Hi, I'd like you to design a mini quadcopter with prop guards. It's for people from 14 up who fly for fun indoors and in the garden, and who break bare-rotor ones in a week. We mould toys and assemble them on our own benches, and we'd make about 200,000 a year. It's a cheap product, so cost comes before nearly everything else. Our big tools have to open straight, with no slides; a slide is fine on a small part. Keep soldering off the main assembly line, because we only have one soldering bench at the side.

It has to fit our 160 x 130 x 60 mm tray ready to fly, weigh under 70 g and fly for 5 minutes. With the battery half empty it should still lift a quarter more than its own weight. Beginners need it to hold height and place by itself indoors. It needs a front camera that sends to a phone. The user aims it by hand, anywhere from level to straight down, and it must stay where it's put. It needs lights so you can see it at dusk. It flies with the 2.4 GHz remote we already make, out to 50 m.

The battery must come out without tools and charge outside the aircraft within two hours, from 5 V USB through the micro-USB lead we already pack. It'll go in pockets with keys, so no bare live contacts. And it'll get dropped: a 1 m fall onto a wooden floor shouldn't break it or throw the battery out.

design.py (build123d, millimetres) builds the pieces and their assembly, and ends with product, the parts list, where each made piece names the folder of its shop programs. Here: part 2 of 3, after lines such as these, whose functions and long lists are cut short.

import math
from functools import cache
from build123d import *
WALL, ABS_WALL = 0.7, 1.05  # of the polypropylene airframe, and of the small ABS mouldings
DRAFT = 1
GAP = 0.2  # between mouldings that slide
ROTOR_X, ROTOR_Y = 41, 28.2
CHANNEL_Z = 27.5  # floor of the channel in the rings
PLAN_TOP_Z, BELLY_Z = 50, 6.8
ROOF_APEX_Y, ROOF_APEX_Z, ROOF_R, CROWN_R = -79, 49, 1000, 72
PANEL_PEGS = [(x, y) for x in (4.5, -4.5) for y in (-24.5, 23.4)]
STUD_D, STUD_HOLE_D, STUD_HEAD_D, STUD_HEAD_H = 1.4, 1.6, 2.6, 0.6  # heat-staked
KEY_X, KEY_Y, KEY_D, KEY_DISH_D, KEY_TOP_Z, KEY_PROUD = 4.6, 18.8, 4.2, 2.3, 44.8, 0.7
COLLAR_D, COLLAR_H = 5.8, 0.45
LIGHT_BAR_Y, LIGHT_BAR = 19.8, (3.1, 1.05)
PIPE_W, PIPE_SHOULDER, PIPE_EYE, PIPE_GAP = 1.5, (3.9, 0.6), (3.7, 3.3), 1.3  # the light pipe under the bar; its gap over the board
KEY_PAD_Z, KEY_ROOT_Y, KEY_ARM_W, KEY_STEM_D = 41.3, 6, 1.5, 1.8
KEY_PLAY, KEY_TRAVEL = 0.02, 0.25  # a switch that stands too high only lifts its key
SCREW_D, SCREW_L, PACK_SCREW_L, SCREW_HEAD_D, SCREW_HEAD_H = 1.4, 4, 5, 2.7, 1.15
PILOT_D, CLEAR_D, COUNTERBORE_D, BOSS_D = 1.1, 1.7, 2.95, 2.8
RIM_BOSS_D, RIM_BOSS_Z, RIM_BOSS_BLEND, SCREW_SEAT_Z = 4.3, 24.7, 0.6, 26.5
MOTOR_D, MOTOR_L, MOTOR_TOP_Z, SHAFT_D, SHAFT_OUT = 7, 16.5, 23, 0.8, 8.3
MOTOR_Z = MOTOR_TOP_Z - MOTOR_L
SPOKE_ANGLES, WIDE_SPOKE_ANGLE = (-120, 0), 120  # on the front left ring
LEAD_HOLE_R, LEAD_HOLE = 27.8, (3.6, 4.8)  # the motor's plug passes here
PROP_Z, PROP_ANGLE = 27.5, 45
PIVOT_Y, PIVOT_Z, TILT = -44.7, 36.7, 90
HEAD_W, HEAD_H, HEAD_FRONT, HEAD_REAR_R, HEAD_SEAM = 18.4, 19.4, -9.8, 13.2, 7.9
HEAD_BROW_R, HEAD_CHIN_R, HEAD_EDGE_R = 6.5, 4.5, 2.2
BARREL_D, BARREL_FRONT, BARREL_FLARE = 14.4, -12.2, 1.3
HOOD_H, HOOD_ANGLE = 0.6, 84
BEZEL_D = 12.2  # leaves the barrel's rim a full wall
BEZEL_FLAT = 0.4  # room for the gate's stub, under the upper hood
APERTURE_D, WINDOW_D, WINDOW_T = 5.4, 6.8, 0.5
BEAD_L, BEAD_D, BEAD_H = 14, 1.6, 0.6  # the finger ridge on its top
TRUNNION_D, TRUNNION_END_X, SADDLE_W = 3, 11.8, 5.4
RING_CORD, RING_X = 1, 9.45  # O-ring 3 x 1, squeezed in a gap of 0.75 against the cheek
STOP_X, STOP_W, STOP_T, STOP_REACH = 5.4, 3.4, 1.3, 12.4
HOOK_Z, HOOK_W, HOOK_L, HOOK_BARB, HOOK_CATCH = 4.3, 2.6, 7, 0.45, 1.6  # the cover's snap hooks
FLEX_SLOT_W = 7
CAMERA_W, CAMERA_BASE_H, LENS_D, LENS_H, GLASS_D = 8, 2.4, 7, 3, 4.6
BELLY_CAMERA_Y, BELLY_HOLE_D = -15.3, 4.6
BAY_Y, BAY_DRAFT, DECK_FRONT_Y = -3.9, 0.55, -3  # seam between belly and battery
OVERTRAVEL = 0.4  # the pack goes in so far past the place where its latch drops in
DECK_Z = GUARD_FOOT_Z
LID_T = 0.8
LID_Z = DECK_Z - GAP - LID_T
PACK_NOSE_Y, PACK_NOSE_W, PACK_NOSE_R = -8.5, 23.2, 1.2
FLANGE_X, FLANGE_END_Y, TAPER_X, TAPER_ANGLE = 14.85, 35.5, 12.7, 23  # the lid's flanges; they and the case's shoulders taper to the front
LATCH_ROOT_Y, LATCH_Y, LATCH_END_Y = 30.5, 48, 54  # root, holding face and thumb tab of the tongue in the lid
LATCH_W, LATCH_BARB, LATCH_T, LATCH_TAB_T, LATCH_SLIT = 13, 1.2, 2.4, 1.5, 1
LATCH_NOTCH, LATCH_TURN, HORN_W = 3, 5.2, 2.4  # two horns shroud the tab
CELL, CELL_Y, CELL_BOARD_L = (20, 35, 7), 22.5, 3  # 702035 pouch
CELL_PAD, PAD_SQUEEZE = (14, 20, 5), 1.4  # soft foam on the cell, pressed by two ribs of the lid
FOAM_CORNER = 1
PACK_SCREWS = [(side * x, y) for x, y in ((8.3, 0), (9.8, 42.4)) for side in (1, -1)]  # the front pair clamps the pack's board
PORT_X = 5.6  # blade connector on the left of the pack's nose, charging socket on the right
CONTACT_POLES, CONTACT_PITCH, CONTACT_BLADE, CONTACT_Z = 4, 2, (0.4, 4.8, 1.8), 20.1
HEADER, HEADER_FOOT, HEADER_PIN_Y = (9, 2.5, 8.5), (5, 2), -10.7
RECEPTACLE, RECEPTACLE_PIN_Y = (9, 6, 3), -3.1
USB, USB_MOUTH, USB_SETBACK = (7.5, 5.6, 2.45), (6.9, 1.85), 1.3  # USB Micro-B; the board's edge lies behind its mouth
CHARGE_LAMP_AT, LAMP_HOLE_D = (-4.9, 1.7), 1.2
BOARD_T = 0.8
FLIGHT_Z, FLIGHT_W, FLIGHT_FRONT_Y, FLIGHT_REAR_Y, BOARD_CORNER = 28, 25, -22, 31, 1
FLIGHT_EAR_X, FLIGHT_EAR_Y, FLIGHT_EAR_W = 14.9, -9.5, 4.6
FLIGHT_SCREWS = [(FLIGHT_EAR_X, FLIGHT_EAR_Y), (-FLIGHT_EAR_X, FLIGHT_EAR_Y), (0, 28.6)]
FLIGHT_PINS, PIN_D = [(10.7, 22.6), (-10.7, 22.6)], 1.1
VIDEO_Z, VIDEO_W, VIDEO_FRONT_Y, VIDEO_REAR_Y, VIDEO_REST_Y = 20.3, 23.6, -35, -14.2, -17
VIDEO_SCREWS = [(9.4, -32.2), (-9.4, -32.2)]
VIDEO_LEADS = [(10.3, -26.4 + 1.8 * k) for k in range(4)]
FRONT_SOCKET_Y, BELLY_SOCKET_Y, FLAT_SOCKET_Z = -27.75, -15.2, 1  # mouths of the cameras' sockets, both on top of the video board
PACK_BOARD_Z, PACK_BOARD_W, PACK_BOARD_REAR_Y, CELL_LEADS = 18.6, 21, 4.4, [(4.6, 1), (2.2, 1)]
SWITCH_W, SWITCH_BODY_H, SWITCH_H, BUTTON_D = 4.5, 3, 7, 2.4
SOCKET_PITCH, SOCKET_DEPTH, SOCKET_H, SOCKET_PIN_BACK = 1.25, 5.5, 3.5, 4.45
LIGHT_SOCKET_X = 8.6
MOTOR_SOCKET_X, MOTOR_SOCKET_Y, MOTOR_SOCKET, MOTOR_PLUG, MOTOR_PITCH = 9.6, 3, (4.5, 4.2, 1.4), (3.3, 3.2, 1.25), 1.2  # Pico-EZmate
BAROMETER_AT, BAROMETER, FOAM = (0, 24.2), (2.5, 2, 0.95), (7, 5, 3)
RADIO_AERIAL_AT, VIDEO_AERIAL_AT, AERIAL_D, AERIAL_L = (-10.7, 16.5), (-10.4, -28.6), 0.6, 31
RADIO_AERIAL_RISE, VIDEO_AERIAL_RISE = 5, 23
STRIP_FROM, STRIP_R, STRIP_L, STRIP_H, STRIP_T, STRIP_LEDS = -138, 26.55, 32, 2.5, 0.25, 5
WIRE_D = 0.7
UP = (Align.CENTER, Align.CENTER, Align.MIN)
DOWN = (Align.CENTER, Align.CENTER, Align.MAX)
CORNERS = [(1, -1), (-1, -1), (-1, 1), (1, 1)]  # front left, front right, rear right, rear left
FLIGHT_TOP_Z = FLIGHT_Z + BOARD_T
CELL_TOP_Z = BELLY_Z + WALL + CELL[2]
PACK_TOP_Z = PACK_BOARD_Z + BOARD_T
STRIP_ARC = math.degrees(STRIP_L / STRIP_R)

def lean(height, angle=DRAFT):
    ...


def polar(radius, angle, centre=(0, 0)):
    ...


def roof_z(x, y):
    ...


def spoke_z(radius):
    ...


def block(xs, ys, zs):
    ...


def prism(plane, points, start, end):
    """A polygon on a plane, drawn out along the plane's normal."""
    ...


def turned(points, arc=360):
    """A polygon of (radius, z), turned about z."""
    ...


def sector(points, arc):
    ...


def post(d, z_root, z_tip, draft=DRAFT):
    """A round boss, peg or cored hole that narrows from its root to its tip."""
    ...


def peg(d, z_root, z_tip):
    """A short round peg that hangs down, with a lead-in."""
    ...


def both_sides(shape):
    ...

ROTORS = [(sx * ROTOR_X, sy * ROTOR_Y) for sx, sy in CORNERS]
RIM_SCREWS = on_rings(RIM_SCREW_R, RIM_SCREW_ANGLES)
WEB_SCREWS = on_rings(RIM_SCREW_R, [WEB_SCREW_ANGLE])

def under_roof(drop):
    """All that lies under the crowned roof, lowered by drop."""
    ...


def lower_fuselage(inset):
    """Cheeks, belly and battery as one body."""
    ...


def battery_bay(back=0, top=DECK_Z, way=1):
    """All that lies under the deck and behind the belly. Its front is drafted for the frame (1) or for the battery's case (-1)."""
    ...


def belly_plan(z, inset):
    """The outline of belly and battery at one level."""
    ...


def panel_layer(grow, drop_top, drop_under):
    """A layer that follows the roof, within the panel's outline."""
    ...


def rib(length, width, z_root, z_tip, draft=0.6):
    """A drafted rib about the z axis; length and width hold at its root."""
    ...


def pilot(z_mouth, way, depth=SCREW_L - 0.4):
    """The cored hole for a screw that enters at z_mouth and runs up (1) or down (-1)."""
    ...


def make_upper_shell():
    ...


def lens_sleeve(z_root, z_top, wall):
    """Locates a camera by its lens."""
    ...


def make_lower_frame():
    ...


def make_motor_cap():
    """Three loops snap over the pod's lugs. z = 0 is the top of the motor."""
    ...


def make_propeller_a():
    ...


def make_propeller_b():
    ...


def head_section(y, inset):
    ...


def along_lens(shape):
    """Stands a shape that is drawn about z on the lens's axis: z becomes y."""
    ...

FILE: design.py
def head_body(inset):
    with BuildPart() as body:
        add(along_lens(rib(HEAD_W - 2 * inset, HEAD_H - 2 * inset, HEAD_SEAM, HEAD_FRONT + inset)))
        for edge, radius in zip(body.faces().sort_by(Axis.Y)[0].edges().filter_by(Axis.X).sort_by(Axis.Z), (HEAD_CHIN_R, HEAD_BROW_R)):
            fillet(body.edges().sort_by_distance(edge.center())[0], radius - inset)
        flanks = body.faces().sort_by(Axis.X)
        fillet([e for f in (flanks[0], flanks[-1]) for e in f.edges() if e.center().Y < HEAD_SEAM - 0.1], HEAD_EDGE_R - inset)
        add(along_lens(post(BARREL_D + 0.3 - 2 * inset, -3, BARREL_FRONT + (2 * inset + 0.1 if inset else 0))))
        if not inset:
            barrel = body.faces().filter_by(GeomType.CONE)[0]
            fillet([e for e in barrel.edges() if e.bounding_box().min.Y > BARREL_FRONT + 0.1], BARREL_FLARE)
    return body.part


def head_bead(way):
    """The front (1) or the rear (-1) half of the ridge; the seam runs along its crest."""
    with BuildPart() as bead:
        axis = Axis((0, HEAD_SEAM, HEAD_H / 2 + BEAD_H - BEAD_D / 2), (1, 0, 0))
        with BuildSketch(Plane(axis.position, x_dir=(1, 0, 0), z_dir=(0, -1, 0))):
            SlotOverall(BEAD_L, BEAD_D)
            split(bisect_by=Plane.XZ, keep=Keep.BOTTOM)
        revolve(axis=axis, revolution_arc=90 * way)
    return bead.part


def hook_windows():
    tip = HEAD_SEAM - HOOK_L
    return Part() + [block((HEAD_W / 2 - ABS_WALL - 0.3, HEAD_W), (tip - 0.2, tip + HOOK_CATCH + 0.05), (z - HOOK_W / 2 - 0.15, z + HOOK_W / 2 + 0.15)) for z in (HOOK_Z, -HOOK_Z)]


BEZEL_BACK = BARREL_FRONT + ABS_WALL + 0.1
LENS_FRONT = BEZEL_BACK + WINDOW_T + 0.05


@cache
def make_camera_shell():
    with BuildPart() as shell:
        add(head_body(0))
        add(head_body(ABS_WALL), mode=Mode.SUBTRACT)
        hood = sector([(BEZEL_D / 2 + 0.05, BARREL_FRONT), (BARREL_D / 2 - 0.01, BARREL_FRONT), (BARREL_D / 2 - 0.15, BARREL_FRONT - HOOD_H),
                       (BEZEL_D / 2 + 0.1, BARREL_FRONT - HOOD_H)], HOOD_ANGLE)
        add([along_lens(hood.rotate(Axis.Z, a)) for a in (90, -90)])
        root, seat = BEZEL_BACK + ABS_WALL - 0.1, LENS_FRONT + LENS_H
        add(along_lens(lens_sleeve(root, seat, ABS_WALL)))
        add(both_sides(along_lens(rib(ABS_WALL + 0.1, 3, root, seat + 1.5)).moved(Pos(CAMERA_W / 2 + 0.15 + ABS_WALL / 2, 0))))  # keep the camera upright
        add(along_lens(turned([(0, BARREL_FRONT), (BEZEL_D / 2 + 0.05, BARREL_FRONT), (BEZEL_D / 2 + 0.05, BEZEL_BACK), (LENS_D / 2 + 0.03, BEZEL_BACK),
                               (LENS_D / 2 + 0.03, BEZEL_BACK + ABS_WALL), (0, BEZEL_BACK + ABS_WALL)])), mode=Mode.SUBTRACT)
        trunnion = turned([(0, HEAD_W / 2 - 0.5), (TRUNNION_D / 2, HEAD_W / 2 - 0.5), (TRUNNION_D / 2, TRUNNION_END_X - 0.4), (TRUNNION_D / 2 - 0.4, TRUNNION_END_X),
                           (0, TRUNNION_END_X)])
        add(both_sides(trunnion.rotate(Axis.Y, 90)))
        add(both_sides(hook_windows()), mode=Mode.SUBTRACT)
        add(block((-FLEX_SLOT_W / 2, FLEX_SLOT_W / 2), (HEAD_SEAM - 3, HEAD_SEAM), (-HEAD_H, -HEAD_H / 2 + 1.5)), mode=Mode.SUBTRACT)
        add(head_bead(1))
    return shell.part


def cover_body(inset):
    with BuildPart() as body:
        loft([head_section(HEAD_SEAM, inset), head_section(HEAD_REAR_R + 1, inset)], ruled=True)
        Cylinder(HEAD_REAR_R - inset, 2 * HEAD_W, rotation=(0, 90, 0), mode=Mode.INTERSECT)
    return body.part


@cache
def make_camera_cover():
    tip, face = HEAD_SEAM - HOOK_L, HEAD_W / 2 - ABS_WALL - 0.1
    with BuildPart() as cover:
        add(cover_body(0))
        add(cover_body(ABS_WALL), mode=Mode.SUBTRACT)
        for z in (HOOK_Z, -HOOK_Z):  # snap hooks
            with BuildPart(mode=Mode.PRIVATE) as hook:
                add(prism(Plane.XY, [(face - 1.1, tip), (face - 0.1, tip), (face + HOOK_BARB, tip + HOOK_CATCH - 0.4), (face + HOOK_BARB, tip + HOOK_CATCH), (face, tip + HOOK_CATCH),
                                     (face, HEAD_SEAM), (face + 0.4, HEAD_SEAM), (face + 0.4, HEAD_REAR_R), (face - 1.25, HEAD_REAR_R)], z - HOOK_W, z + HOOK_W))
                add(along_lens(rib(2 * HEAD_W, HOOK_W + 0.1, HEAD_REAR_R, tip - 1, 0.55)).moved(Pos(0, 0, z)), mode=Mode.INTERSECT)
                Cylinder(HEAD_REAR_R - 0.5, 2 * HEAD_W, rotation=(0, 90, 0), mode=Mode.INTERSECT)
            add(both_sides(hook.part))
        lip_z = HEAD_H / 2 - ABS_WALL - 0.07
        add(prism(Plane.YZ, [(HEAD_SEAM - 1.2, lip_z - 1), (HEAD_SEAM + 2.2, lip_z - 1.1), (HEAD_SEAM + 1, lip_z + 0.3), (HEAD_SEAM, lip_z + 0.3), (HEAD_SEAM, lip_z),
                             (HEAD_SEAM - 0.9, lip_z), (HEAD_SEAM - 1.2, lip_z - 0.3)], -5, 5))  # backs the seam
        add(both_sides(block((STOP_X - STOP_W / 2, STOP_X + STOP_W / 2), (HEAD_SEAM, HEAD_SEAM + STOP_T), (-STOP_REACH, -HEAD_H / 2 + 0.6))))
        add(block((-FLEX_SLOT_W / 2, FLEX_SLOT_W / 2), (HEAD_SEAM, HEAD_REAR_R), (-HEAD_H, -5.6)), mode=Mode.SUBTRACT)
        add(head_bead(-1))
    return cover.part


def make_lens_bezel():
    with BuildPart() as bezel:
        add(turned([(APERTURE_D / 2, 0), (BEZEL_D / 2, 0), (BEZEL_D / 2 - 0.03, ABS_WALL), (APERTURE_D / 2 + 0.35, ABS_WALL)]))
        flat = BEZEL_D / 2 - BEZEL_FLAT
        add(prism(Plane.YZ, [(flat, 0), (BEZEL_D, 0), (BEZEL_D, ABS_WALL), (flat - 0.03, ABS_WALL)], -BEZEL_D, BEZEL_D), mode=Mode.SUBTRACT)
    return bezel.part


def make_lens_window():
    with BuildPart() as window:
        Cylinder(WINDOW_D / 2, WINDOW_T, align=UP)
    return window.part


# ---- Roof panel and keys

def on_roof(x, y, z):
    """A place at height z that leans as the roof does."""
    return Plane((x, y, z), z_dir=(x / CROWN_R, (y - ROOF_APEX_Y) / ROOF_R, 1)).location


KEYS = [(KEY_X, KEY_Y), (-KEY_X, KEY_Y)]
KEY_PEGS = [(3, KEY_ROOT_Y), (-3, KEY_ROOT_Y)]


def roof_panel(staked):
    """As moulded its six studs are straight; hot tips then form heads on them, under the key pad and under the roof."""
    upset = STUD_HEAD_H * (STUD_HEAD_D / STUD_D) ** 2
    with BuildPart() as panel:
        add(panel_layer(0, 0, ABS_WALL))
        with Locations(*[on_roof(x, y, roof_z(x, y) - 0.2) for x, y in KEYS]):
            Cone(COLLAR_D / 2 + 0.1, KEY_D / 2 + 0.35, COLLAR_H + 0.2, align=UP)
        with Locations(*KEYS):
            add(post(KEY_D + 0.35, KEY_TOP_Z + 1, KEY_PAD_Z + 1), mode=Mode.SUBTRACT)
        with Locations((0, LIGHT_BAR_Y)):
            add(rib(LIGHT_BAR[0] + 0.25, LIGHT_BAR[1] + 0.25, KEY_TOP_Z + 1, KEY_PAD_Z + 1), mode=Mode.SUBTRACT)
        with Locations(*KEY_PEGS):  # carry the key pad
            add(post(STUD_D + 0.8, roof_z(0, KEY_ROOT_Y) - 0.6, KEY_PAD_Z + ABS_WALL))
        seats = [*[Pos(x, y, KEY_PAD_Z) for x, y in KEY_PEGS], *[on_roof(x, y, roof_z(x, y) - ABS_WALL - WALL) for x, y in PANEL_PEGS]]
        with Locations(*[seat.position for seat in seats]):
            add(post(STUD_D, ABS_WALL + 0.1, -STUD_HEAD_H / 2, 0) if staked else peg(STUD_D, ABS_WALL + 0.1, -upset))
        if staked:
            with Locations(*seats):
                Cylinder(STUD_HEAD_D / 2, STUD_HEAD_H, align=DOWN)
    return panel.part


def make_roof_panel():
    return roof_panel(staked=True)


def make_key_pad():
    """Power key and light key, each on a flexing tongue. The middle tongue ends in an eye for the light pipe."""
    top, stem_z = KEY_PAD_Z + ABS_WALL, FLIGHT_TOP_Z + SWITCH_H + KEY_PLAY
    with BuildPart() as pad:
        with BuildSketch(Plane.XY.offset(KEY_PAD_Z)):
            with Locations((0, KEY_ROOT_Y)):
                RectangleRounded(2 * KEY_X + KEY_ARM_W + 1.4, 3.6, 0.6)
            with Locations(*[(x, KEY_ROOT_Y) for x in (-KEY_X, 0, KEY_X)]):
                Rectangle(KEY_ARM_W, KEY_Y - KEY_ROOT_Y + 0.6, align=(Align.CENTER, Align.MIN))
            with Locations((0, LIGHT_BAR_Y)):
                RectangleRounded(*PIPE_EYE, 0.8)
                Rectangle(PIPE_W + GAP, LIGHT_BAR[1] + GAP, mode=Mode.SUBTRACT)
            with Locations(*KEY_PEGS):
                Circle(STUD_HOLE_D / 2, mode=Mode.SUBTRACT)
        extrude(amount=ABS_WALL)
        with Locations(*KEYS):
            add(post(KEY_D + 0.07, KEY_PAD_Z, KEY_TOP_Z + 1, 0.6))
            add(post(KEY_DISH_D + 0.05, KEY_TOP_Z + 1, top, 0.6), mode=Mode.SUBTRACT)
            add(post(KEY_STEM_D, KEY_PAD_Z, stem_z))
        add(under_roof(-KEY_PROUD), mode=Mode.INTERSECT)
    return pad.part


def make_light_pipe():
    """Leads the status lamp's light up to the bar in the panel. Its shoulders lie between the key pad's eye and the panel."""
    seat, top = KEY_PAD_Z + ABS_WALL, roof_z(0, LIGHT_BAR_Y) + KEY_PROUD
    with BuildPart() as pipe:
        with BuildSketch(Plane.XZ) as profile:
            with Locations((0, seat)):
                Rectangle(LIGHT_BAR[0], top - seat, align=(Align.CENTER, Align.MIN))
                Rectangle(*PIPE_SHOULDER, align=(Align.CENTER, Align.MIN))
                Rectangle(PIPE_W, seat - FLIGHT_TOP_Z - PIPE_GAP, align=(Align.CENTER, Align.MAX))
            fillet([*profile.vertices().group_by(Axis.Y)[0], *profile.vertices().group_by(Axis.Y)[-1]], 0.3)
        extrude(amount=LIGHT_BAR[1] / 2, both=True)
    return pipe.part


# ---- Battery but for its sides

def pack_nose(inset):
    """The part of the case that enters the belly; it stands on the belly's floor."""
    length = 12
    with BuildPart() as nose:
        with Locations((0, PACK_NOSE_Y + length / 2)):
            add(rib(PACK_NOSE_W - 2 * inset, length - 2 * inset, LID_Z, BELLY_Z + WALL + GAP + inset, DRAFT))
        front = nose.faces().sort_by(Axis.Y)[0]
        fillet([e for e in front.edges() if abs(e.center().X) > 1], PACK_NOSE_R - inset)
        chamfer([e for e in nose.faces().sort_by(Axis.Z)[0].edges() if e.center().Y < PACK_NOSE_Y + length - 2], 0.8 - inset / 2)
    return nose.part


def shoulder_cut(inset):
    """Cuts the lead-in on the left front corner of case and lid. It fades out downward, where the case is narrower."""
    start = Vector(TAPER_X, BAY_Y + OVERTRAVEL) + Vector(polar(inset, 180 - TAPER_ANGLE))
    ends = [polar(reach, 90 - TAPER_ANGLE, tuple(start)) for reach in (-1, 8)]
    with BuildPart() as cut:
        for z in (DECK_Z, BELLY_Z):
            with BuildSketch(Plane.XY.offset(z)):
                with BuildLine():
                    Polyline(*[(x - lean(LID_Z - z, 0.6), y) for x, y in ends], (20, ends[1][1]), (20, ends[0][1]), close=True)
                make_face()
        loft(ruled=True)
    return cut.part


def rim_notch(x, width, ys, floor):
    """An opening in the case's wall that the lid closes from above."""
    depth = LID_Z - floor
    return prism(Plane.XZ, [(x + side * (width / 2 + lean(rise, 3)), floor + rise) for side in (1, -1) for rise in (0, depth)[::side]], -ys[1], -ys[0])


def rim_notches():
    """For the two connectors, and for the thumb tab, which cannot be bent further than its notch's floor."""
    ys = (PACK_NOSE_Y - 0.5, PACK_NOSE_Y + WALL + 0.2)
    return [rim_notch(PORT_X, RECEPTACLE[0] + GAP, ys, PACK_TOP_Z), rim_notch(-PORT_X, USB[0] + GAP, ys, PACK_TOP_Z),
            rim_notch(0, LATCH_W + 0.6, (LATCH_Y, LATCH_END_Y), LID_Z - LATCH_NOTCH)]


def latch_tongue():
    """Its barb goes under the deck on a ramp of 30 degrees and holds on a square face; the tab behind the tail presses it out."""
    top, rise = LID_Z + LID_T, GAP + LATCH_BARB
    under = [(LATCH_ROOT_Y - 7, LID_Z), (LATCH_ROOT_Y - 2, top - LATCH_T), (LATCH_ROOT_Y + 10, top - LATCH_T), (LATCH_END_Y, top - LATCH_TAB_T)]
    with BuildPart() as tongue:
        add(prism(Plane.YZ, [*under, (LATCH_END_Y, top), (under[0][0], top)], -LATCH_W / 2, LATCH_W / 2))
        fillet(tongue.faces().sort_by(Axis.Y)[-1].edges().filter_by(Axis.Z), 1.5)
        add(prism(Plane.YZ, [(LATCH_Y - 0.6 - lean(rise, 60), top), (LATCH_Y - 0.02, top), (LATCH_Y - 0.03, top + rise), (LATCH_Y - 0.6, top + rise)], 1 - LATCH_W / 2, LATCH_W / 2 - 1))
    return tongue.part


HORN_X = LATCH_W / 2 + LATCH_SLIT + HORN_W / 2


@cache
def make_battery_case():
    floor = BELLY_Z + WALL - 0.1
    with BuildPart() as room:
        add(lower_fuselage(WALL))
        add(battery_bay(OVERTRAVEL + WALL, LID_Z, -1), mode=Mode.INTERSECT)
        add(both_sides(shoulder_cut(WALL)), mode=Mode.SUBTRACT)
        add(pack_nose(WALL))
        for k, (x, y) in enumerate(PACK_SCREWS):  # posts, each tied to the side wall
            top = PACK_BOARD_Z if k < 2 else PACK_TOP_Z
            with Locations((x, y)):
                add(post(BOSS_D + 0.25, floor, top, 0.55), mode=Mode.SUBTRACT)
            with Locations((x + math.copysign(3, x), y)):
                add(rib(6, WALL + 0.2, floor, top, 0.52), mode=Mode.SUBTRACT)
    with BuildPart() as case:
        add(lower_fuselage(0))
        add(battery_bay(OVERTRAVEL, LID_Z, -1), mode=Mode.INTERSECT)
        add(both_sides(shoulder_cut(0)), mode=Mode.SUBTRACT)
        add(pack_nose(0))
        with BuildPart():  # gussets under the lid's horns
            with Locations((HORN_X, LATCH_END_Y - 3), (-HORN_X, LATCH_END_Y - 3)):
                add(rib(WALL + 0.3, 6, LID_Z, LID_Z - 6))
            add(prism(Plane.YZ, [(LATCH_END_Y, LID_Z - WALL), (LATCH_Y, LID_Z - WALL - 7.5), (LATCH_END_Y, LID_Z - WALL - 7.5)], -15, 15), mode=Mode.SUBTRACT)
        add(room.part, mode=Mode.SUBTRACT)
        add(rim_notches(), mode=Mode.SUBTRACT)
        with Locations(*PACK_SCREWS[:2]):
            add(pilot(PACK_BOARD_Z, -1, PACK_SCREW_L - 0.7), mode=Mode.SUBTRACT)
        with Locations(*PACK_SCREWS[2:]):
            add(pilot(PACK_TOP_Z, -1, PACK_SCREW_L + 0.1), mode=Mode.SUBTRACT)
        with Locations((0, CELL_Y + CELL[1] / 2 + 0.7), (0, CELL_Y - CELL[1] / 2 - CELL_BOARD_L - 0.7)):  # keep the cell in a crash
            add(rib(9, WALL + 0.1, floor, floor + 4.1))
        with Locations((0, CELL_Y)), GridLocations(CELL[0] + 2.2, CELL[1] / 2, 2, 2):
            add(rib(1.8, WALL + 0.1, floor, floor + 4.1))
    return case.part


@cache
def make_battery_lid():
    """Screwed to the case. Its flanges run in the frame's rails."""
    top, front, seat = LID_Z + LID_T, BAY_Y + OVERTRAVEL, PACK_TOP_Z + LID_T
    slit = LATCH_W / 2 + LATCH_SLIT
    with BuildPart() as lid:
        extrude(belly_plan(LID_Z, 0), amount=LID_T, dir=(0, 0, 1))
        add(battery_bay(OVERTRAVEL, way=-1), mode=Mode.INTERSECT)
        with BuildSketch(Plane.XY.offset(LID_Z)):
            with Locations((0, PACK_NOSE_Y)):
                RectangleRounded(PACK_NOSE_W, 12, PACK_NOSE_R, align=(Align.CENTER, Align.MIN))
            with Locations((0, front + 1)):
                RectangleRounded(2 * FLANGE_X, FLANGE_END_Y - front - 1, 1, align=(Align.CENTER, Align.MIN))
            with Locations((0, LATCH_END_Y)):
                RectangleRounded(2 * HORN_X + HORN_W, 6, 1, align=(Align.CENTER, Align.MAX))
        extrude(amount=LID_T)
        add(both_sides(shoulder_cut(0)), mode=Mode.SUBTRACT)
        with BuildPart():  # lip that locates it in the case
            extrude(belly_plan(LID_Z - 1, WALL + 0.15), amount=1, dir=(0, 0, 1))
            extrude(belly_plan(LID_Z - 1, 2 * WALL + 0.15), amount=1, dir=(0, 0, 1), mode=Mode.SUBTRACT)
            add(battery_bay(OVERTRAVEL + 6), mode=Mode.INTERSECT)
        with Locations(*PACK_SCREWS):
            add(post(COUNTERBORE_D + 2 * WALL + 0.1, LID_Z, PACK_TOP_Z))
            add(post(COUNTERBORE_D + 0.1, top, seat), mode=Mode.SUBTRACT)
            add(post(CLEAR_D, seat, PACK_TOP_Z, 0), mode=Mode.SUBTRACT)
        add(block((-slit, slit), (LATCH_ROOT_Y, LATCH_END_Y), (LID_Z - 1, DECK_Z)), mode=Mode.SUBTRACT)
        add(latch_tongue())
        with Locations((0, LATCH_ROOT_Y - WALL)):  # stiffens the tongue's root
            add(rib(2 * TAPER_X - 0.4, 2 * WALL, LID_Z, CELL_TOP_Z + CELL_PAD[2] + 0.1, 2))
        span = LATCH_ROOT_Y - PACK_BOARD_REAR_Y - 1
        with Locations((0, LATCH_ROOT_Y - span / 2)), GridLocations(CELL_PAD[0] * 0.7, 1, 2, 1):  # carry the tongue's moment forward, and press the foam
            add(rib(LID_T + 0.1, span, LID_Z, CELL_TOP_Z + CELL_PAD[2] - PAD_SQUEEZE, 0.55))
        with Locations(CHARGE_LAMP_AT):
            add(post(LAMP_HOLE_D, top, LID_Z, 0), mode=Mode.SUBTRACT)
    return lid.part


def make_cell_pad():
    with BuildPart() as pad:
        with BuildSketch():
            RectangleRounded(*CELL_PAD[:2], FOAM_CORNER)
        extrude(amount=CELL_PAD[2])
    return pad.part


# ---- Boards

SOCKETS = {  # reference: x, y of the mouth, the way it faces, poles
    **{f"J{k + 5}": (sx * LIGHT_SOCKET_X, FLIGHT_REAR_Y if sy > 0 else FLIGHT_FRONT_Y, 90 * sy, 2) for k, (sx, sy) in enumerate(CORNERS)},
    "J9": (0, FLIGHT_FRONT_Y, -90, len(VIDEO_LEADS))}
MOTOR_SOCKET_PLACES = [Location((sx * MOTOR_SOCKET_X, sy * MOTOR_SOCKET_Y, FLIGHT_TOP_Z), (0, 0, 90 - 90 * sx)) for sx, sy in CORNERS]
CONTACT_XS = [(k - (CONTACT_POLES - 1) / 2) * CONTACT_PITCH for k in range(CONTACT_POLES)]
HEADER_HOLES, RECEPTACLE_HOLES = ([(PORT_X + x, y) for x in CONTACT_XS[::-1]] for y in (HEADER_PIN_Y, RECEPTACLE_PIN_Y))
CONTACT_HOLE_D, SOCKET_HOLE_D, LEAD_HOLE_D, CELL_HOLE_D, PIN_HOLE_D = 0.9, 0.5, 0.8, 1.2, PIN_D + 0.2
USB_Y = PACK_NOSE_Y + USB_SETBACK + 2.75  # middle of the socket's land pattern
USB_LEGS = [(2.5, 1.4, 0.85, 0.55), (3.5, -1.3, 0.5, 1.15)]  # x, y and size of the slots for its shell
FLIGHT_OUTLINE = [(FLIGHT_W / 2, FLIGHT_FRONT_Y), *[(x, FLIGHT_EAR_Y + side * FLIGHT_EAR_W / 2) for side in (-1, 1)
                  for x in (FLIGHT_W / 2, FLIGHT_EAR_X + FLIGHT_EAR_W / 2)[::-side]], (FLIGHT_W / 2, FLIGHT_REAR_Y)]
VIDEO_OUTLINE = [(VIDEO_W / 2, VIDEO_FRONT_Y), (VIDEO_W / 2, VIDEO_REAR_Y)]
PACK_OUTLINE = [(PACK_BOARD_W / 2, PACK_NOSE_Y + USB_SETBACK), (PACK_BOARD_W / 2, PACK_BOARD_REAR_Y)]


def pole_offsets(poles):
    return [(k - (poles - 1) / 2) * SOCKET_PITCH for k in range(poles)]


def socket_place(reference):
    x, y, way, _ = SOCKETS[reference]
    return Location((x, y, FLIGHT_TOP_Z), (0, 0, way))

def board_outline(half):
    with BuildSketch() as outline:
        with BuildLine():
            Polyline(*half, *[(-x, y) for x, y in half[::-1]], close=True)
        make_face()
        fillet(outline.vertices(), BOARD_CORNER)
    return outline.sketch


def board(half, holes):
    with BuildPart() as laminate:
        extrude(board_outline(half), amount=BOARD_T, dir=(0, 0, 1))
        for d, places in holes:
            with Locations(*places):
                Cylinder(d / 2, BOARD_T, align=UP, mode=Mode.SUBTRACT)
    return laminate.part


def make_flight_board():
    pins = [tuple((socket_place(j) * Pos(-SOCKET_PIN_BACK, y)).position)[:2] for j, (*_, poles) in SOCKETS.items() for y in pole_offsets(poles)]
    return board(FLIGHT_OUTLINE, [(CLEAR_D, FLIGHT_SCREWS), (PIN_HOLE_D, FLIGHT_PINS), (CONTACT_HOLE_D, HEADER_HOLES), (SOCKET_HOLE_D, pins), (LEAD_HOLE_D, [RADIO_AERIAL_AT])])


def make_video_board():
    return board(VIDEO_OUTLINE, [(CLEAR_D, VIDEO_SCREWS), (LEAD_HOLE_D, [*VIDEO_LEADS, VIDEO_AERIAL_AT])])


def make_pack_board():
    with BuildPart() as laminate:
        add(board(PACK_OUTLINE, [(CLEAR_D, PACK_SCREWS[:2]), (CONTACT_HOLE_D, RECEPTACLE_HOLES), (CELL_HOLE_D, CELL_LEADS)]))
        with BuildSketch():
            for x, y, *size in USB_LEGS:
                with Locations((-PORT_X + x, USB_Y + y), (-PORT_X - x, USB_Y + y)):
                    SlotOverall(max(size), min(size), rotation=90 * (size[1] > size[0]))
        extrude(amount=BOARD_T, mode=Mode.SUBTRACT)
    return laminate.part


def make_barometer_foam():
    """Lies over the sensor against the rotors' wash. Only its rim is sticky, so the vent stays open."""
    with BuildPart() as foam:
        with BuildSketch():
            RectangleRounded(*FOAM[:2], FOAM_CORNER)
        extrude(amount=FOAM[2])
    return foam.part


# ---- Bought parts, modelled simply

def screw(length):
    """Pan head, cross recess, thread-forming; the origin is under the head."""
    with BuildPart() as body:
        add(turned([(0, -length), (0.15, -length), (SCREW_D / 2, 1.12 - length), (SCREW_D / 2, 0), (SCREW_HEAD_D / 2, 0), (SCREW_HEAD_D / 2, 0.65),
                    (0.95, SCREW_HEAD_H), (0, SCREW_HEAD_H)]))
        with Locations((0, 0, SCREW_HEAD_H)):
            Box(1.4, 0.3, 1.2, mode=Mode.SUBTRACT)
            Box(0.3, 1.4, 1.2, mode=Mode.SUBTRACT)
    return body.part


def make_screw():
    return screw(SCREW_L)


def make_pack_screw():
    return screw(PACK_SCREW_L)


def make_motor_can():
    with BuildPart() as can:
        Cylinder(MOTOR_D / 2, MOTOR_L, align=DOWN)
        fillet(can.edges().group_by(Axis.Z)[-1], 0.4)
        Cylinder(1.25, 0.5, align=UP)  # nose of the front bush
        with Locations((0, 0, 0.5)):
            Cylinder(SHAFT_D / 2 + 0.03, MOTOR_L - 1.5, align=DOWN, mode=Mode.SUBTRACT)
    return can.part


def make_motor_shaft():
    with BuildPart() as shaft:
        with Locations((0, 0, SHAFT_OUT)):
            Cylinder(SHAFT_D / 2, SHAFT_OUT + MOTOR_L - 3, align=DOWN)
        chamfer(shaft.edges().group_by(Axis.Z)[-1], 0.1)
    return shaft.part


def make_camera_module():
    """The lens's front lies on z = 0 and looks along -z."""
    with BuildPart() as module:
        Cylinder(LENS_D / 2, LENS_H, align=UP)
        with Locations((0, 0, LENS_H)):
            Box(CAMERA_W, CAMERA_W, CAMERA_BASE_H, align=UP)
        Cylinder(GLASS_D / 2, 1, align=UP, mode=Mode.SUBTRACT)
    return module.part


def make_camera_lens():
    with BuildPart() as lens:
        with BuildSketch(Plane.XZ):
            with BuildLine():
                TangentArc((0, 0), (GLASS_D / 2, 0.6), tangent=(1, 0))
                Polyline((GLASS_D / 2, 0.6), (GLASS_D / 2, 1), (0, 1), (0, 0))
            make_face()
        revolve(axis=Axis.Z)
    return lens.part


def make_friction_ring():
    with BuildPart() as ring:
        Torus((TRUNNION_D + RING_CORD) / 2, RING_CORD / 2)
    return ring.part


def make_cell():
    with BuildPart() as cell:
        Box(*CELL, align=UP)
        fillet(cell.edges().filter_by(Axis.Y), 2)
    return cell.part


def make_cell_protection():
    with BuildPart() as guard:
        with Locations((0, -(CELL[1] + CELL_BOARD_L) / 2, CELL[2] / 2)):
            Box(CELL[0] - 1.5, CELL_BOARD_L, 3.6)
        fillet(guard.faces().sort_by(Axis.Y)[0].edges(), 0.5)
    return guard.part


def make_switch_body():
    with BuildPart() as body:
        Box(SWITCH_W, SWITCH_W, SWITCH_BODY_H, align=UP)
        with GridLocations(3.2, SWITCH_W + 0.8, 2, 2):
            Box(0.6, 1, 0.3, align=UP)
        with Locations((0, 0, SWITCH_BODY_H)):
            Cylinder(BUTTON_D / 2 + 0.05, 1.2 + KEY_TRAVEL, align=DOWN, mode=Mode.SUBTRACT)
    return body.part


def make_switch_button():
    with BuildPart() as button:
        with Locations((0, 0, SWITCH_H)):
            Cylinder(BUTTON_D / 2, SWITCH_H - SWITCH_BODY_H + 1.2, align=DOWN)
        chamfer(button.edges().group_by(Axis.Z)[-1], 0.15)
    return button.part


def plug_body(poles, play):
    """The keyed body of a 1.25 mm PicoBlade plug; the socket's mouth is x = 0."""
    half = pole_offsets(poles)[-1] + 0.95 + play
    return prism(Plane.YZ, [(-half, 0.5 - play), (half, 0.5 - play), (half, 2.3), (half - 0.5, 3 + play), (0.5 - half, 3 + play), (-half, 2.3)], -3.1, 0.9)


def plug(poles):
    half = pole_offsets(poles)[-1] + 1.5
    with BuildPart() as housing:
        add(plug_body(poles, 0))
        add(block((0, 0.9), (-half, half), (0.2, 3.4)))
    return housing.part


def socket(poles):
    with BuildPart() as header:
        Box(SOCKET_DEPTH, 2 * pole_offsets(poles)[-1] + 3, SOCKET_H, align=(Align.MAX, Align.CENTER, Align.MIN))
        add(plug_body(poles, -0.015), mode=Mode.SUBTRACT)
        with Locations(*[(-SOCKET_PIN_BACK, y) for y in pole_offsets(poles)]):
            Box(0.3, 0.3, 2.2, align=DOWN)
    return header.part


def make_socket():
    return socket(2)


def make_plug():
    return plug(2)


def make_video_socket():
    return socket(len(VIDEO_LEADS))


def make_video_plug():
    return plug(len(VIDEO_LEADS))


def motor_plug_body(play):
    """A Pico-EZmate plug, keyed by one cut corner. It is pressed in from above, and its leads leave along +x."""
    rear, half, top = 2.1 + play, MOTOR_PLUG[1] / 2 + play, 0.3 + MOTOR_PLUG[2]
    front = rear - MOTOR_PLUG[0] - 2 * play
    return prism(Plane.XY, [(rear, -half), (rear, half), (front + 0.6, half), (front, half - 0.6), (front, -half)], 0.3, top)


def make_motor_socket():
    with BuildPart() as header:
        with Locations((0.25, 0)):
            Box(*MOTOR_SOCKET, align=UP)
        add(motor_plug_body(-0.015), mode=Mode.SUBTRACT)
        add(block((2, 3), (-1.05, 1.05), (0.6, MOTOR_SOCKET[2])), mode=Mode.SUBTRACT)
    return header.part


def make_motor_plug():
    with BuildPart() as housing:
        add(motor_plug_body(0))
        chamfer(housing.faces().sort_by(Axis.Z)[0].edges().filter_by(Axis.X), 0.15)
    return housing.part


HEADER_FACE_Y = PACK_NOSE_Y - OVERTRAVEL - GAP


def make_battery_header():
    """Hangs under the flight board; its housing carries four blades that point aft. In the product's y and z."""
    half, front, foot = HEADER[0] / 2, HEADER_FACE_Y - HEADER[1], FLIGHT_Z - HEADER_FOOT[1]
    tip, top = HEADER_FACE_Y + CONTACT_BLADE[1], CONTACT_Z + CONTACT_BLADE[2]
    with BuildPart() as header:
        add(block((-half, half), (front, HEADER_FACE_Y), (FLIGHT_Z - HEADER[2], FLIGHT_Z)))
        add(block((-half, half), (front, front + HEADER_FOOT[0]), (foot, FLIGHT_Z)))
        with Locations(*[(x, 0) for x in CONTACT_XS]):
            add(prism(Plane.YZ, [(HEADER_FACE_Y, CONTACT_Z), (tip - 0.6, CONTACT_Z), (tip, CONTACT_Z + 0.5), (tip, top - 0.5), (tip - 0.6, top), (HEADER_FACE_Y, top)],
                      -CONTACT_BLADE[0] / 2, CONTACT_BLADE[0] / 2))
        with Locations(*[(x, HEADER_PIN_Y, FLIGHT_Z) for x in CONTACT_XS]):
            Box(0.4, 0.6, BOARD_T + 0.9, align=UP)
    return header.part


def make_battery_receptacle():
    """Four sprung forks lie sunk behind slots with flared mouths. In the product's y and z."""
    half, slot, depth = RECEPTACLE[0] / 2, CONTACT_BLADE[0] / 2 - 0.015, CONTACT_BLADE[1] + 0.2
    side = [(slot + 0.55, PACK_NOSE_Y), (slot, PACK_NOSE_Y + 1), (slot, PACK_NOSE_Y + depth)]
    with BuildPart() as housing:
        add(block((-half, half), (PACK_NOSE_Y, PACK_NOSE_Y + RECEPTACLE[1]), (PACK_TOP_Z, PACK_TOP_Z + RECEPTACLE[2])))
        with Locations(*[(x, 0) for x in CONTACT_XS]):
            add(prism(Plane.XY, [*side, *[(-x, y) for x, y in side[::-1]]], PACK_TOP_Z + 0.3, LID_Z), mode=Mode.SUBTRACT)
        with Locations(*[(x, RECEPTACLE_PIN_Y, PACK_TOP_Z) for x in CONTACT_XS]):
            Box(0.4, 0.6, BOARD_T + 0.9, align=DOWN)
    return housing.part


def make_charging_socket():
    """USB Micro-B. Its mouth lies on y = 0 and faces -y."""
    def outline(width, height):
        half, low = width / 2, (USB[2] - height) / 2
        return [(half - 0.75, low), (half, low + 0.75), (half, low + height), (-half, low + height), (-half, low + 0.75), (0.75 - half, low)]
    with BuildPart() as shell:
        add(prism(Plane.XZ, outline(USB[0], USB[2]), -USB[1], 0))
        add(prism(Plane.XZ, outline(*USB_MOUTH), -3.5, 0), mode=Mode.SUBTRACT)
        add(block((-2.5, 2.5), (0.8, 3.5), (USB[2] / 2, USB[2] / 2 + 0.6)))
    return shell.part


def make_light_strip():
    """A straight tape with five lamps, stood on edge and bent round the ring; about the rotor's axis."""
    inner, middle = STRIP_R - STRIP_T, CHANNEL_Z + STRIP_H / 2
    with BuildPart() as strip:
        add(sector([(inner, CHANNEL_Z), (STRIP_R, CHANNEL_Z), (STRIP_R, CHANNEL_Z + STRIP_H), (inner, CHANNEL_Z + STRIP_H)], STRIP_ARC))
        with PolarLocations(0, STRIP_LEDS, 9 - STRIP_ARC / 2, STRIP_ARC - 18, endpoint=True):
            add(sector([(inner + dr, middle + dz) for dr, dz in ((0.1, -0.4), (0.1, 0.4), (-0.55, 0.4), (-0.55, -0.4))], 3.4))
    return strip.part


def aerial(rise):
    """A quarter wave of insulated wire that rises from the board and then runs along +y."""
    with BuildPart() as wire:
        with BuildLine(Plane.YZ):
            FilletPolyline((0, -BOARD_T - 0.5), (0, rise), (AERIAL_L - rise, rise), radius=2)
        with BuildSketch(Plane.XY.offset(-BOARD_T - 0.5)):
            Circle(AERIAL_D / 2)
        sweep()
    return wire.part


def make_aerial():
    return aerial(RADIO_AERIAL_RISE)


def make_video_aerial():
    """Stands free ahead of the flight board and ends under the roof."""
    return aerial(VIDEO_AERIAL_RISE)


def make_barometer():
    with BuildPart() as sensor:
        Box(*BAROMETER, align=UP)
    return sensor.part


# ---- Places and cables

PIVOT = (0, PIVOT_Y, PIVOT_Z)
ROTOR_NAMES = ["front left", "front right", "rear right", "rear left"]
CELL_AT = (0, CELL_Y, BELLY_Z + WALL)


def cable(d, colour, points, body="airframe", on_camera=0):
    """A cable through points; the first on_camera of them move with the camera head."""
    points = [Vector(p) for p in points]
    ways = [(b - a).normalized() for a, b in zip(points[:1] + points, points[1:] + points[-1:])]
    return {"d": d, "finish": f"{colour} plastic",
            "through": [["camera" if k < on_camera else body, [round(v, 2) for v in p], [round(v, 2) for v in way]] for k, (p, way) in enumerate(zip(points, ways))]}


def into_plug(reference, pole):
    offset = pole_offsets(SOCKETS[reference][3])[pole]
    return [(socket_place(reference) * Pos(x, offset, SOCKET_H / 2)).position for x in (3, 0.9)]


def motor_lead(corner, pole):
    """From the motor's end cap up the pod's slot, under the wide spoke and through the floor to the flight board."""
    sx, sy = CORNERS[corner]
    side = (pole - 0.5) * (WIRE_D + 0.05) * sx * sy
    climb = [(r, spoke_z(r) + 0.1) for r in (7.5, 12, 20, 25)]
    run = [(0.6, MOTOR_Z), (1, MOTOR_Z - 1.5), (2.8, MOTOR_Z - 2.3), (4.6, MOTOR_Z - 0.3), (4.6, 10), (4.8, 14.5), *climb, (LEAD_HOLE_R, 25.4)]
    front_left = [(Pos(ROTOR_X, -ROTOR_Y) * Rot(0, 0, WIDE_SPOKE_ANGLE) * Pos(r, side, z)).position for r, z in run]
    front_left.append(Vector(22, -MOTOR_SOCKET_Y + 0.6 - side, 28.2))
    in_plug = [(MOTOR_SOCKET_PLACES[corner] * Pos(x, (pole - 0.5) * MOTOR_PITCH, 1)).position for x in (5.5, 2.1)]
    return [(sx * p.X, -sy * p.Y, p.Z) for p in front_left] + in_plug


def strip_lead(corner, pole):
    """From the back of the strip's end through the web and past its screw to the flight board."""
    (sx, sy), z = CORNERS[corner], CHANNEL_Z + 1.9 + 0.75 * pole
    start = polar(STRIP_R + WIRE_D / 2, STRIP_FROM + 2 + 2 * pole, (ROTOR_X, -ROTOR_Y))
    run = [(18.5, -43.2), (14.5, -42), (12.4, -38.5)] + [(11.3, -33.5), (8.8, -29.5)] * (sy < 0)
    return [(sx * start[0], -sy * start[1], z - 0.3), *[(sx * x, -sy * y, z) for x, y in run], *into_plug(f"J{corner + 5}", pole)]


def video_lead(pole):
    (x, y), across = VIDEO_LEADS[pole], pole_offsets(len(VIDEO_LEADS))[pole]
    return [(x, y, VIDEO_Z + BOARD_T), (x, y, 23.6), (7.8, y - 0.8, 25.8), (3.6 + across, -27.6 + 0.8 * pole, 27.4), (across + 0.4, -26.6, 29.6), *into_plug("J9", pole)]


def cell_lead(pole):
    x, y = CELL_LEADS[pole]
    tab = CELL_Y - CELL[1] / 2 - CELL_BOARD_L / 2
    return [(x, tab, CELL_AT[2] + CELL[2] / 2 + 1.8), (x, tab - 0.3, 14.3), (x, y + 0.3, 16.8), (x, y, PACK_BOARD_Z)]


FLAT_Z = VIDEO_Z + BOARD_T + FLAT_SOCKET_Z
FRONT_FLEX = [(0, PIVOT_Y + LENS_FRONT + LENS_H + CAMERA_BASE_H, 33.5), (0, -46, 34.5),  # at the camera
              (0, -43, 39.4), (0, -40.8, 42.4), (0, -37.8, 43.5), (0, -34.9, 42.2), (0, -33.2, 37), (0, -34.4, 31),  # slack for the tilt, looped inside the head
              (0, -34.3, 27), (0, -32, 23.2), (0, FRONT_SOCKET_Y, FLAT_Z)]
BELLY_FLEX = [(0, BELLY_CAMERA_Y + CAMERA_W / 2, 12.4), (0, -9.9, 14), (0, -11.4, 17), (0, -12.3, 20.4), (0, -13.8, FLAT_Z), (0, BELLY_SOCKET_Y, FLAT_Z)]


def copies(name, count, first=1):
    return [f"{name}-{k}" for k in range(first, first + count)]


if __name__ == "__main__":
    head, upside_down = Pos(*PIVOT), Rot(180, 0, 0)
    front_lens, belly_lens = head * Pos(0, LENS_FRONT) * Rot(-90, 0, 0), Pos(0, BELLY_CAMERA_Y, BELLY_Z + WALL)
    motor_places = [Pos(x, y, MOTOR_TOP_Z) * Rot(0, 0, 180 * (x < 0)) for x, y in ROTORS]
    prop_places = [Pos(x, y, PROP_Z) * Rot(0, 0, PROP_ANGLE) for x, y in ROTORS]
    strip_places = [Pos(sx * ROTOR_X, sy * ROTOR_Y) * Rot(0, 0, math.degrees(math.atan2(-sy * y, sx * x)))
                    for sx, sy in CORNERS for x, y in [polar(1, STRIP_FROM + STRIP_ARC / 2)]]
    screw_places = [*[Pos(x, y, SCREW_SEAT_Z) * upside_down for x, y in RIM_SCREWS + WEB_SCREWS],
                    *[Pos(x, y, FLIGHT_TOP_Z) for x, y in FLIGHT_SCREWS], *[Pos(x, y, VIDEO_Z + BOARD_T) for x, y in VIDEO_SCREWS]]
    socket_places = [socket_place(f"J{k}") for k in range(5, 9)]
    assembly = Compound(children=[
        Location() * make_lower_frame(),  # Lower frame-1
        Location() * make_upper_shell(),  # Upper shell-1
        Location() * make_roof_panel(),  # Roof panel-1
        Location() * make_key_pad(),  # Key pad-1
        Pos(0, LIGHT_BAR_Y) * make_light_pipe(),  # Light pipe-1
        *[place * make_motor_can() for place in motor_places[0::2]],  # Motor
        *[place * make_motor_shaft() for place in motor_places[0::2]],  # Motor shaft
        *[place * make_motor_can() for place in motor_places[1::2]],  # Reverse motor
        *[place * make_motor_shaft() for place in motor_places[1::2]],  # Reverse motor shaft
        *[place * make_motor_cap() for place in motor_places],  # Motor cap
        *[place * make_propeller_a() for place in prop_places[0::2]],  # Propeller A
        *[place * make_propeller_b() for place in prop_places[1::2]],  # Propeller B
        head * make_camera_shell(),  # Camera shell-1
        head * make_camera_cover(),  # Camera cover-1
        head * Pos(0, BEZEL_BACK) * Rot(90, 0, 0) * make_lens_bezel(),  # Lens bezel-1
        head * Pos(0, BEZEL_BACK) * Rot(-90, 0, 0) * make_lens_window(),  # Lens window-1
        *[head * Pos(x, 0) * Rot(0, 90, 0) * make_friction_ring() for x in (RING_X, -RING_X)],  # Friction ring
        front_lens * make_camera_module(),  # Camera module-1
        front_lens * make_camera_lens(),  # Camera lens-1
        belly_lens * make_camera_module(),  # Belly camera-1
        belly_lens * make_camera_lens(),  # Belly lens-1
        Pos(0, 0, FLIGHT_Z) * make_flight_board(),  # Flight board-1
        Pos(0, 0, VIDEO_Z) * make_video_board(),  # Video board-1
        *[Pos(x, y, FLIGHT_TOP_Z) * make_switch_body() for x, y in KEYS],  # Switch
        *[Pos(x, y, FLIGHT_TOP_Z) * make_switch_button() for x, y in KEYS],  # Switch button
        *[place * make_motor_socket() for place in MOTOR_SOCKET_PLACES],  # Motor socket
        *[place * make_motor_plug() for place in MOTOR_SOCKET_PLACES],  # Motor plug
        *[place * make_socket() for place in socket_places],  # Socket
        *[place * make_plug() for place in socket_places],  # Plug
        socket_place("J9") * make_video_socket(),  # Video socket-1
        socket_place("J9") * make_video_plug(),  # Video plug-1
        Pos(*BAROMETER_AT, FLIGHT_TOP_Z) * make_barometer(),  # Barometer-1
        Pos(*BAROMETER_AT, FLIGHT_TOP_Z) * make_barometer_foam(),  # Barometer foam-1
        Pos(*RADIO_AERIAL_AT, FLIGHT_TOP_Z) * make_aerial(),  # Aerial-1
        Pos(*VIDEO_AERIAL_AT, VIDEO_Z + BOARD_T) * Rot(0, 0, -90) * make_video_aerial(),  # Video aerial-1
        Pos(PORT_X, 0) * make_battery_header(),  # Battery header-1
        *[place * make_light_strip() for place in strip_places],  # Light strip
        Location() * make_battery_case(),  # Battery case-1
        Location() * make_battery_lid(),  # Battery lid-1
        Pos(0, CELL_Y, CELL_TOP_Z) * make_cell_pad(),  # Cell pad-1
        Pos(*CELL_AT) * make_cell(),  # Cell-1
        Pos(*CELL_AT) * make_cell_protection(),  # Cell protection-1
        Pos(0, 0, PACK_BOARD_Z) * make_pack_board(),  # Pack board-1
        Pos(PORT_X, 0) * make_battery_receptacle(),  # Battery receptacle-1
        Pos(-PORT_X, PACK_NOSE_Y, PACK_TOP_Z) * make_charging_socket(),  # Charging socket-1
        *[Pos(x, y, PACK_TOP_Z + LID_T) * make_pack_screw() for x, y in PACK_SCREWS],  # Pack screw
        *[place * make_screw() for place in screw_places],  # Screw
    ])

    propellers = ["Propeller A-1", "Propeller B-1", "Propeller A-2", "Propeller B-2"]
    rotors = [f"{name} rotor" for name in ROTOR_NAMES]
    keys = ["power", "light"]
    plugs = [*copies("Plug", 4), "Video plug-1", *copies("Motor plug", 4)]
    sockets = [*copies("Socket", 4), "Video socket-1", *copies("Motor socket", 4)]
    key_turn = round(math.degrees((KEY_PLAY + KEY_TRAVEL) / (KEY_Y - KEY_ROOT_Y - 2)), 1)
    cans, shafts = ([f"{kind}{part}-{k}" for k in (1, 2) for kind in ("Motor", "Reverse motor")] for part in ("", " shaft"))
    motor, reverse_motor = (f"coreless motor 716, 7 x 16.5, shaft 0.8 x 8, 3.7 V 2.3 A 63000 rpm, {way} leads"
                            for way in ("clockwise, red and blue", "anticlockwise, white and black"))
    camera = "camera module OV2640 8 x 8 with JPEG encoder, 2.8 V 0.14 W, with lens and 24-way flat cable"
    belly_camera = "camera module 8 x 8, 320 x 240 grey, serial, 2.8 V 0.05 W, with lens and 10-way flat cable"
    # The protection board reads the thermistor
    cell = "lithium polymer cell 702035, 3.7 V 400 mAh 25C, with protection board and thermistor"
    switch = "tact switch 4.5 x 4.5 x 7, PTS647, 12 V 50 mA"
    up, down, aft = [0, 0, 1], [0, 0, -1], [0, 1, 0]

    def moulded(folder, material, finish="white plastic"):
        return {"folder": folder, "material": material, "finish": finish}

    def put(names, way=up, travel=20):
        return {"put": names, "from": way, "travel": travel}

    product = {
        "name": "H10 mini quadcopter with guarded rotors and two cameras",
        "yearly": 200000,
        "balances": True,
        "pieces": {
            "Lower frame": moulded("lower_frame", "PP"),
            "Upper shell": moulded("upper_shell", "PP"),
            "Roof panel": {**moulded("roof_panel", "ABS", "#3a3a3c plastic"), "set": True},
            "Key pad": moulded("key_pad", "ABS"),
            "Light pipe": moulded("light_pipe", "PC", "clear"),
            "Motor cap": moulded("motor_cap", "PP"),
            "Propeller A": moulded("propeller_a", "PA6", "black plastic"),
            "Propeller B": moulded("propeller_b", "PA6", "black plastic"),
            "Camera shell": moulded("camera_shell", "ABS"),
            "Camera cover": moulded("camera_cover", "ABS"),
            "Lens bezel": moulded("lens_bezel", "ABS", "#2a2a2c plastic"),
            "Battery case": moulded("battery_case", "PP"),
            "Battery lid": moulded("battery_lid", "PP"),
            "Lens window": {"folder": "lens_window", "material": "PC", "finish": "clear"},
            "Cell pad": {"folder": "cell_pad", "material": "foam", "finish": "black foam"},
            "Barometer foam": {"folder": "barometer_foam", "material": "foam", "finish": "black foam"},
            "Flight board": {"folder": "flight_board", "material": "FR4", "finish": "green"},
            "Video board": {"folder": "video_board", "material": "FR4", "finish": "green"},
            "Pack board": {"folder": "pack_board", "material": "FR4", "finish": "green"},
            "Motor": {"bought": motor, "material": "steel", "finish": "nickel", "grams": 2.7},
            "Motor shaft": {"bought": motor, "material": "steel", "finish": "steel", "grams": 0.1},
            "Reverse motor": {"bought": reverse_motor, "material": "steel", "finish": "nickel", "grams": 2.7},
            "Reverse motor shaft": {"bought": reverse_motor, "material": "steel", "finish": "steel", "grams": 0.1},
            "Camera module": {"bought": camera, "material": "plastic", "finish": "black plastic", "grams": 0.35},
            "Camera lens": {"bought": camera, "material": "glass", "finish": "#2f62d8 plastic", "grams": 0.03},
            "Belly camera": {"bought": belly_camera, "material": "plastic", "finish": "black plastic", "grams": 0.35},
            "Belly lens": {"bought": belly_camera, "material": "glass", "finish": "#2f62d8 plastic", "grams": 0.03},
            "Cell": {"bought": cell, "material": "lithium polymer", "finish": "aluminium", "grams": 9.6},
            "Cell protection": {"bought": cell, "material": "FR4", "finish": "#d9a520 plastic", "grams": 0.4},
            "Switch": {"bought": switch, "material": "plastic", "finish": "black plastic", "grams": 0.12},
            "Switch button": {"bought": switch, "material": "plastic", "finish": "black plastic", "grams": 0.03},
            "Battery header": {"bought": "battery blade header, 2 mm, 4 poles of 5 A, gold, right angle, 8.5 high", "material": "PA66", "finish": "black plastic", "grams": 0.6},
            "Battery receptacle": {"bought": "battery blade receptacle, 2 mm, 4 poles of 5 A, gold, shrouded", "material": "PA66", "finish": "black plastic", "grams": 0.35},
            "Charging socket": {"bought": "socket USB Micro-B 10118194-0001LF, 5 V 1.8 A", "material": "steel", "finish": "nickel", "grams": 0.25},
            "Motor socket": {"bought": "header Pico-EZmate 78171-0002, 1.2 mm, 2 poles, 3 A", "material": "LCP", "finish": "black plastic", "grams": 0.04},
            "Motor plug": {"bought": "plug Pico-EZmate 78172-0002, 1.2 mm, 2 poles, 3 A", "material": "LCP", "finish": "black plastic", "grams": 0.02},
            "Socket": {"bought": "header PicoBlade 53048-0210, 1.25 mm, 2 poles", "material": "PA66", "finish": "#efe8d2 plastic", "grams": 0.07},
            "Plug": {"bought": "plug PicoBlade 51021-0200, 1.25 mm, 2 poles", "material": "PBT", "finish": "white plastic", "grams": 0.04},
            "Video socket": {"bought": "header PicoBlade 53048-0410, 1.25 mm, 4 poles", "material": "PA66", "finish": "#efe8d2 plastic", "grams": 0.11},
            "Video plug": {"bought": "plug PicoBlade 51021-0400, 1.25 mm, 4 poles", "material": "PBT", "finish": "white plastic", "grams": 0.06},
            "Barometer": {"bought": "pressure sensor BMP280, LGA 2 x 2.5, 3 V", "material": "steel", "finish": "steel", "grams": 0.01},
            **{name: {"bought": "aerial wire 0.6 x 31, insulated, 2.4 GHz", "material": "copper", "finish": "grey plastic", "grams": 0.03} for name in ("Aerial", "Video aerial")},
            "Light strip": {"bought": "LED strip 2.5 x 32, flexible, 5 lamps, 3.7 V 0.09 W, with leads", "material": "polyimide", "finish": "white plastic", "grams": 0.06},
            "Friction ring": {"bought": "ORING 3x1"},
            "Screw": {"bought": "TAPPING 1.4x4"},
            "Pack screw": {"bought": "TAPPING 1.4x5"},
        },
        "bodies": {
            "airframe": ["Lower frame-1", "Upper shell-1"],
            **{rotor: [prop, shaft] for rotor, prop, shaft in zip(rotors, propellers, shafts)},
            "camera": ["Camera shell-1", "Camera cover-1", "Lens bezel-1", "Lens window-1", "Camera module-1", "Camera lens-1", *copies("Friction ring", 2)],
            "pack": ["Battery case-1", "Battery lid-1", "Cell pad-1", "Cell-1", "Cell protection-1", "Pack board-1", "Battery receptacle-1", "Charging socket-1",
                     *copies("Pack screw", 4)],
            **{f"{key} button": [button] for key, button in zip(keys, copies("Switch button", 2))},
        },
        "joins": [
            *[[can, "Lower frame-1", "press"] for can in cans],
            *[[cap, "Lower frame-1", "snap"] for cap in copies("Motor cap", 4)],
            *[[cap, can, "press"] for cap, can in zip(copies("Motor cap", 4), cans)],  # on its three ribs
            *[[prop, shaft, "press"] for prop, shaft in zip(propellers, shafts)],
            ["Roof panel-1", "Upper shell-1", "stake"],
            ["Roof panel-1", "Key pad-1", "stake"],
            ["Camera cover-1", "Camera shell-1", "snap"],
            ["Lens bezel-1", "Camera shell-1", "glue"],
            ["Lens window-1", "Lens bezel-1", "glue"],
            ["Camera module-1", "Camera shell-1", "glue"],
            ["Belly camera-1", "Lower frame-1", "snap"],
            *[[part, "Flight board-1", "solder"] for part in (*sockets, *copies("Switch", 2), "Battery header-1", "Barometer-1", "Aerial-1")],
            *[[part, "Pack board-1", "solder"] for part in ("Battery receptacle-1", "Charging socket-1")],
            # The plugs hold by their friction locks and come out by hand
            *[[plug, header, "press"] for plug, header in zip(plugs, sockets)],
            ["Video aerial-1", "Video board-1", "solder"],
            ["Barometer foam-1", "Flight board-1", "glue"],  # by its sticky rim
            ["Cell-1", "Cell pad-1", "glue"],
            ["Cell protection-1", "Cell-1", "glue"],  # welded to the cell's tabs and taped down by the cell's maker
        ],
        "joints": [
            *[{"name": rotor, "type": "hinge", "on": "airframe", "moves": rotor, "at": [x, y, PROP_Z], "axis": up} for rotor, (x, y) in zip(rotors, ROTORS)],
            {"name": "camera tilt", "type": "hinge", "on": "airframe", "moves": "camera", "at": list(PIVOT), "axis": [1, 0, 0], "range": [0, TILT],
             "holds_by": ["Friction ring-1", "Upper shell-1"]},  # both rings rub, each on its cheek and its saddle
            {"name": "battery", "type": "slide", "on": "airframe", "moves": "pack", "at": [0, CELL_Y, LID_Z], "axis": aft, "range": [0, 55], "comes_out": True,
             "after": {"latch": LATCH_TURN}, "holds_by": ["Battery lid-1", "Lower frame-1"]},  # the latch's barb stands in the deck's slot
            *[{"name": f"{key} switch", "type": "slide", "on": "airframe", "moves": f"{key} button", "at": [x, y, FLIGHT_TOP_Z + SWITCH_H], "axis": down,
               "range": [0, KEY_TRAVEL]} for key, (x, y) in zip(keys, KEYS)],
        ],
        "limbs": [
            {"name": "latch", "of": "Battery lid-1", "box": [[-LATCH_W / 2 - 0.2, LATCH_ROOT_Y, LID_Z + LID_T - LATCH_T - 0.2], [LATCH_W / 2 + 0.2, LATCH_END_Y + 0.2, DECK_Z + LATCH_BARB + 0.2]],
             "at": [0, LATCH_ROOT_Y, LID_Z + LID_T - LATCH_T / 2], "axis": [-1, 0, 0], "range": [0, LATCH_TURN]},
            *[{"name": f"{key} key", "of": "Key pad-1", "box": [[x - 2.4, KEY_ROOT_Y + 2, FLIGHT_TOP_Z + SWITCH_H], [x + 2.4, y + 2.6, KEY_TOP_Z + 1]],
               "at": [x, KEY_ROOT_Y + 2, KEY_PAD_Z + ABS_WALL / 2], "axis": [-1, 0, 0], "range": [0, key_turn]} for key, (x, y) in zip(keys, KEYS)],
        ],
        "followers": [{"joint": f"{key} switch", "between": [button, f"{key} key"], "toward": -1} for key, button in zip(keys, copies("Switch button", 2))],
        "stops": [
            {"joint": "camera tilt", "at": 0, "between": ["Camera cover-1", "Lower frame-1"]},
            {"joint": "camera tilt", "at": TILT, "between": ["Camera cover-1", "Upper shell-1"]},
        ],
        # 0.56 mN m an ampere and 0.47 ohm, on a pack of 0.07 ohm. A hover takes 0.7 mN m and 1.3 A at 30500 rpm. Full throttle gives
        # 1.2 mN m at 40000 rpm and lifts 100 g on a full pack, 37500 rpm and 89 g on a half full one.
        "drives": [{"joint": rotor, "by": [can, shaft], "rated": 0.0007, "peak": 0.0012, "speed": 40000 * 6}
                   for rotor, can, shaft in zip(rotors, cans, shafts)],
        # Rails: BAT 3.7 V, 4 A in a hover and 9.5 A at most, from the cell through its protection, two leads, the pack board
        #   and two blades a pole (flight board J10); the pack board charges the cell from USB, 5 V, with 0.3 A;
        #   SW 3.7 V, 0.45 A, from BAT through Q5, which the power key turns on and U1 keeps on; 3 V, 40 mA, from U5 on SW;
        #   on the video board 3.3 V, 0.24 A, from the buck-boost converter U2, which holds it down to 2.4 V on SW; 2.8 V from U3 and 1.3 V from U4.
        # Motors, 2.3 A each at most, on BAT: Q1 to Q4 with flywheel diodes and capacitors, 3 A sockets J1 to J4, one pair of AWG 28 leads each.
        #   U1 reads each motor's current on a shunt, ramps it up, and cuts all four when one takes over 3 A for 50 ms.
        #   The gates are pulled low while U1 is off; the power key, the remote's stop key and a lost signal cut the motors through U1.
        # Light strips, 25 mA each on SW: Q6, sockets J5 to J8, one pair of leads each.
        # Video board: SW, ground and a serial line each way from J9, four leads; it sends U1 the drift that the belly camera sees, and the phone's commands.
        # Cameras: video board J2 and J3, each with its own bus and flat cable. Gyro U2, barometer U3, radio U4 and both keys are on the flight board, read by U1.
        "cables": [
            *[cable(WIRE_D, (("red", "blue"), ("white", "black"))[corner % 2][pole], motor_lead(corner, pole)) for corner in range(4) for pole in range(2)],
            *[cable(WIRE_D, ("red", "black")[pole], strip_lead(corner, pole)) for corner in range(4) for pole in range(2)],
            *[cable(WIRE_D, colour, video_lead(pole)) for pole, colour in enumerate(("green", "yellow", "black", "red"))],
            cable(0.15, "#b8741a", FRONT_FLEX, on_camera=2),
            cable(0.15, "#b8741a", BELLY_FLEX),
            *[cable(1.2, colour, cell_lead(pole), body="pack") for pole, colour in enumerate(("red", "black"))],
        ],
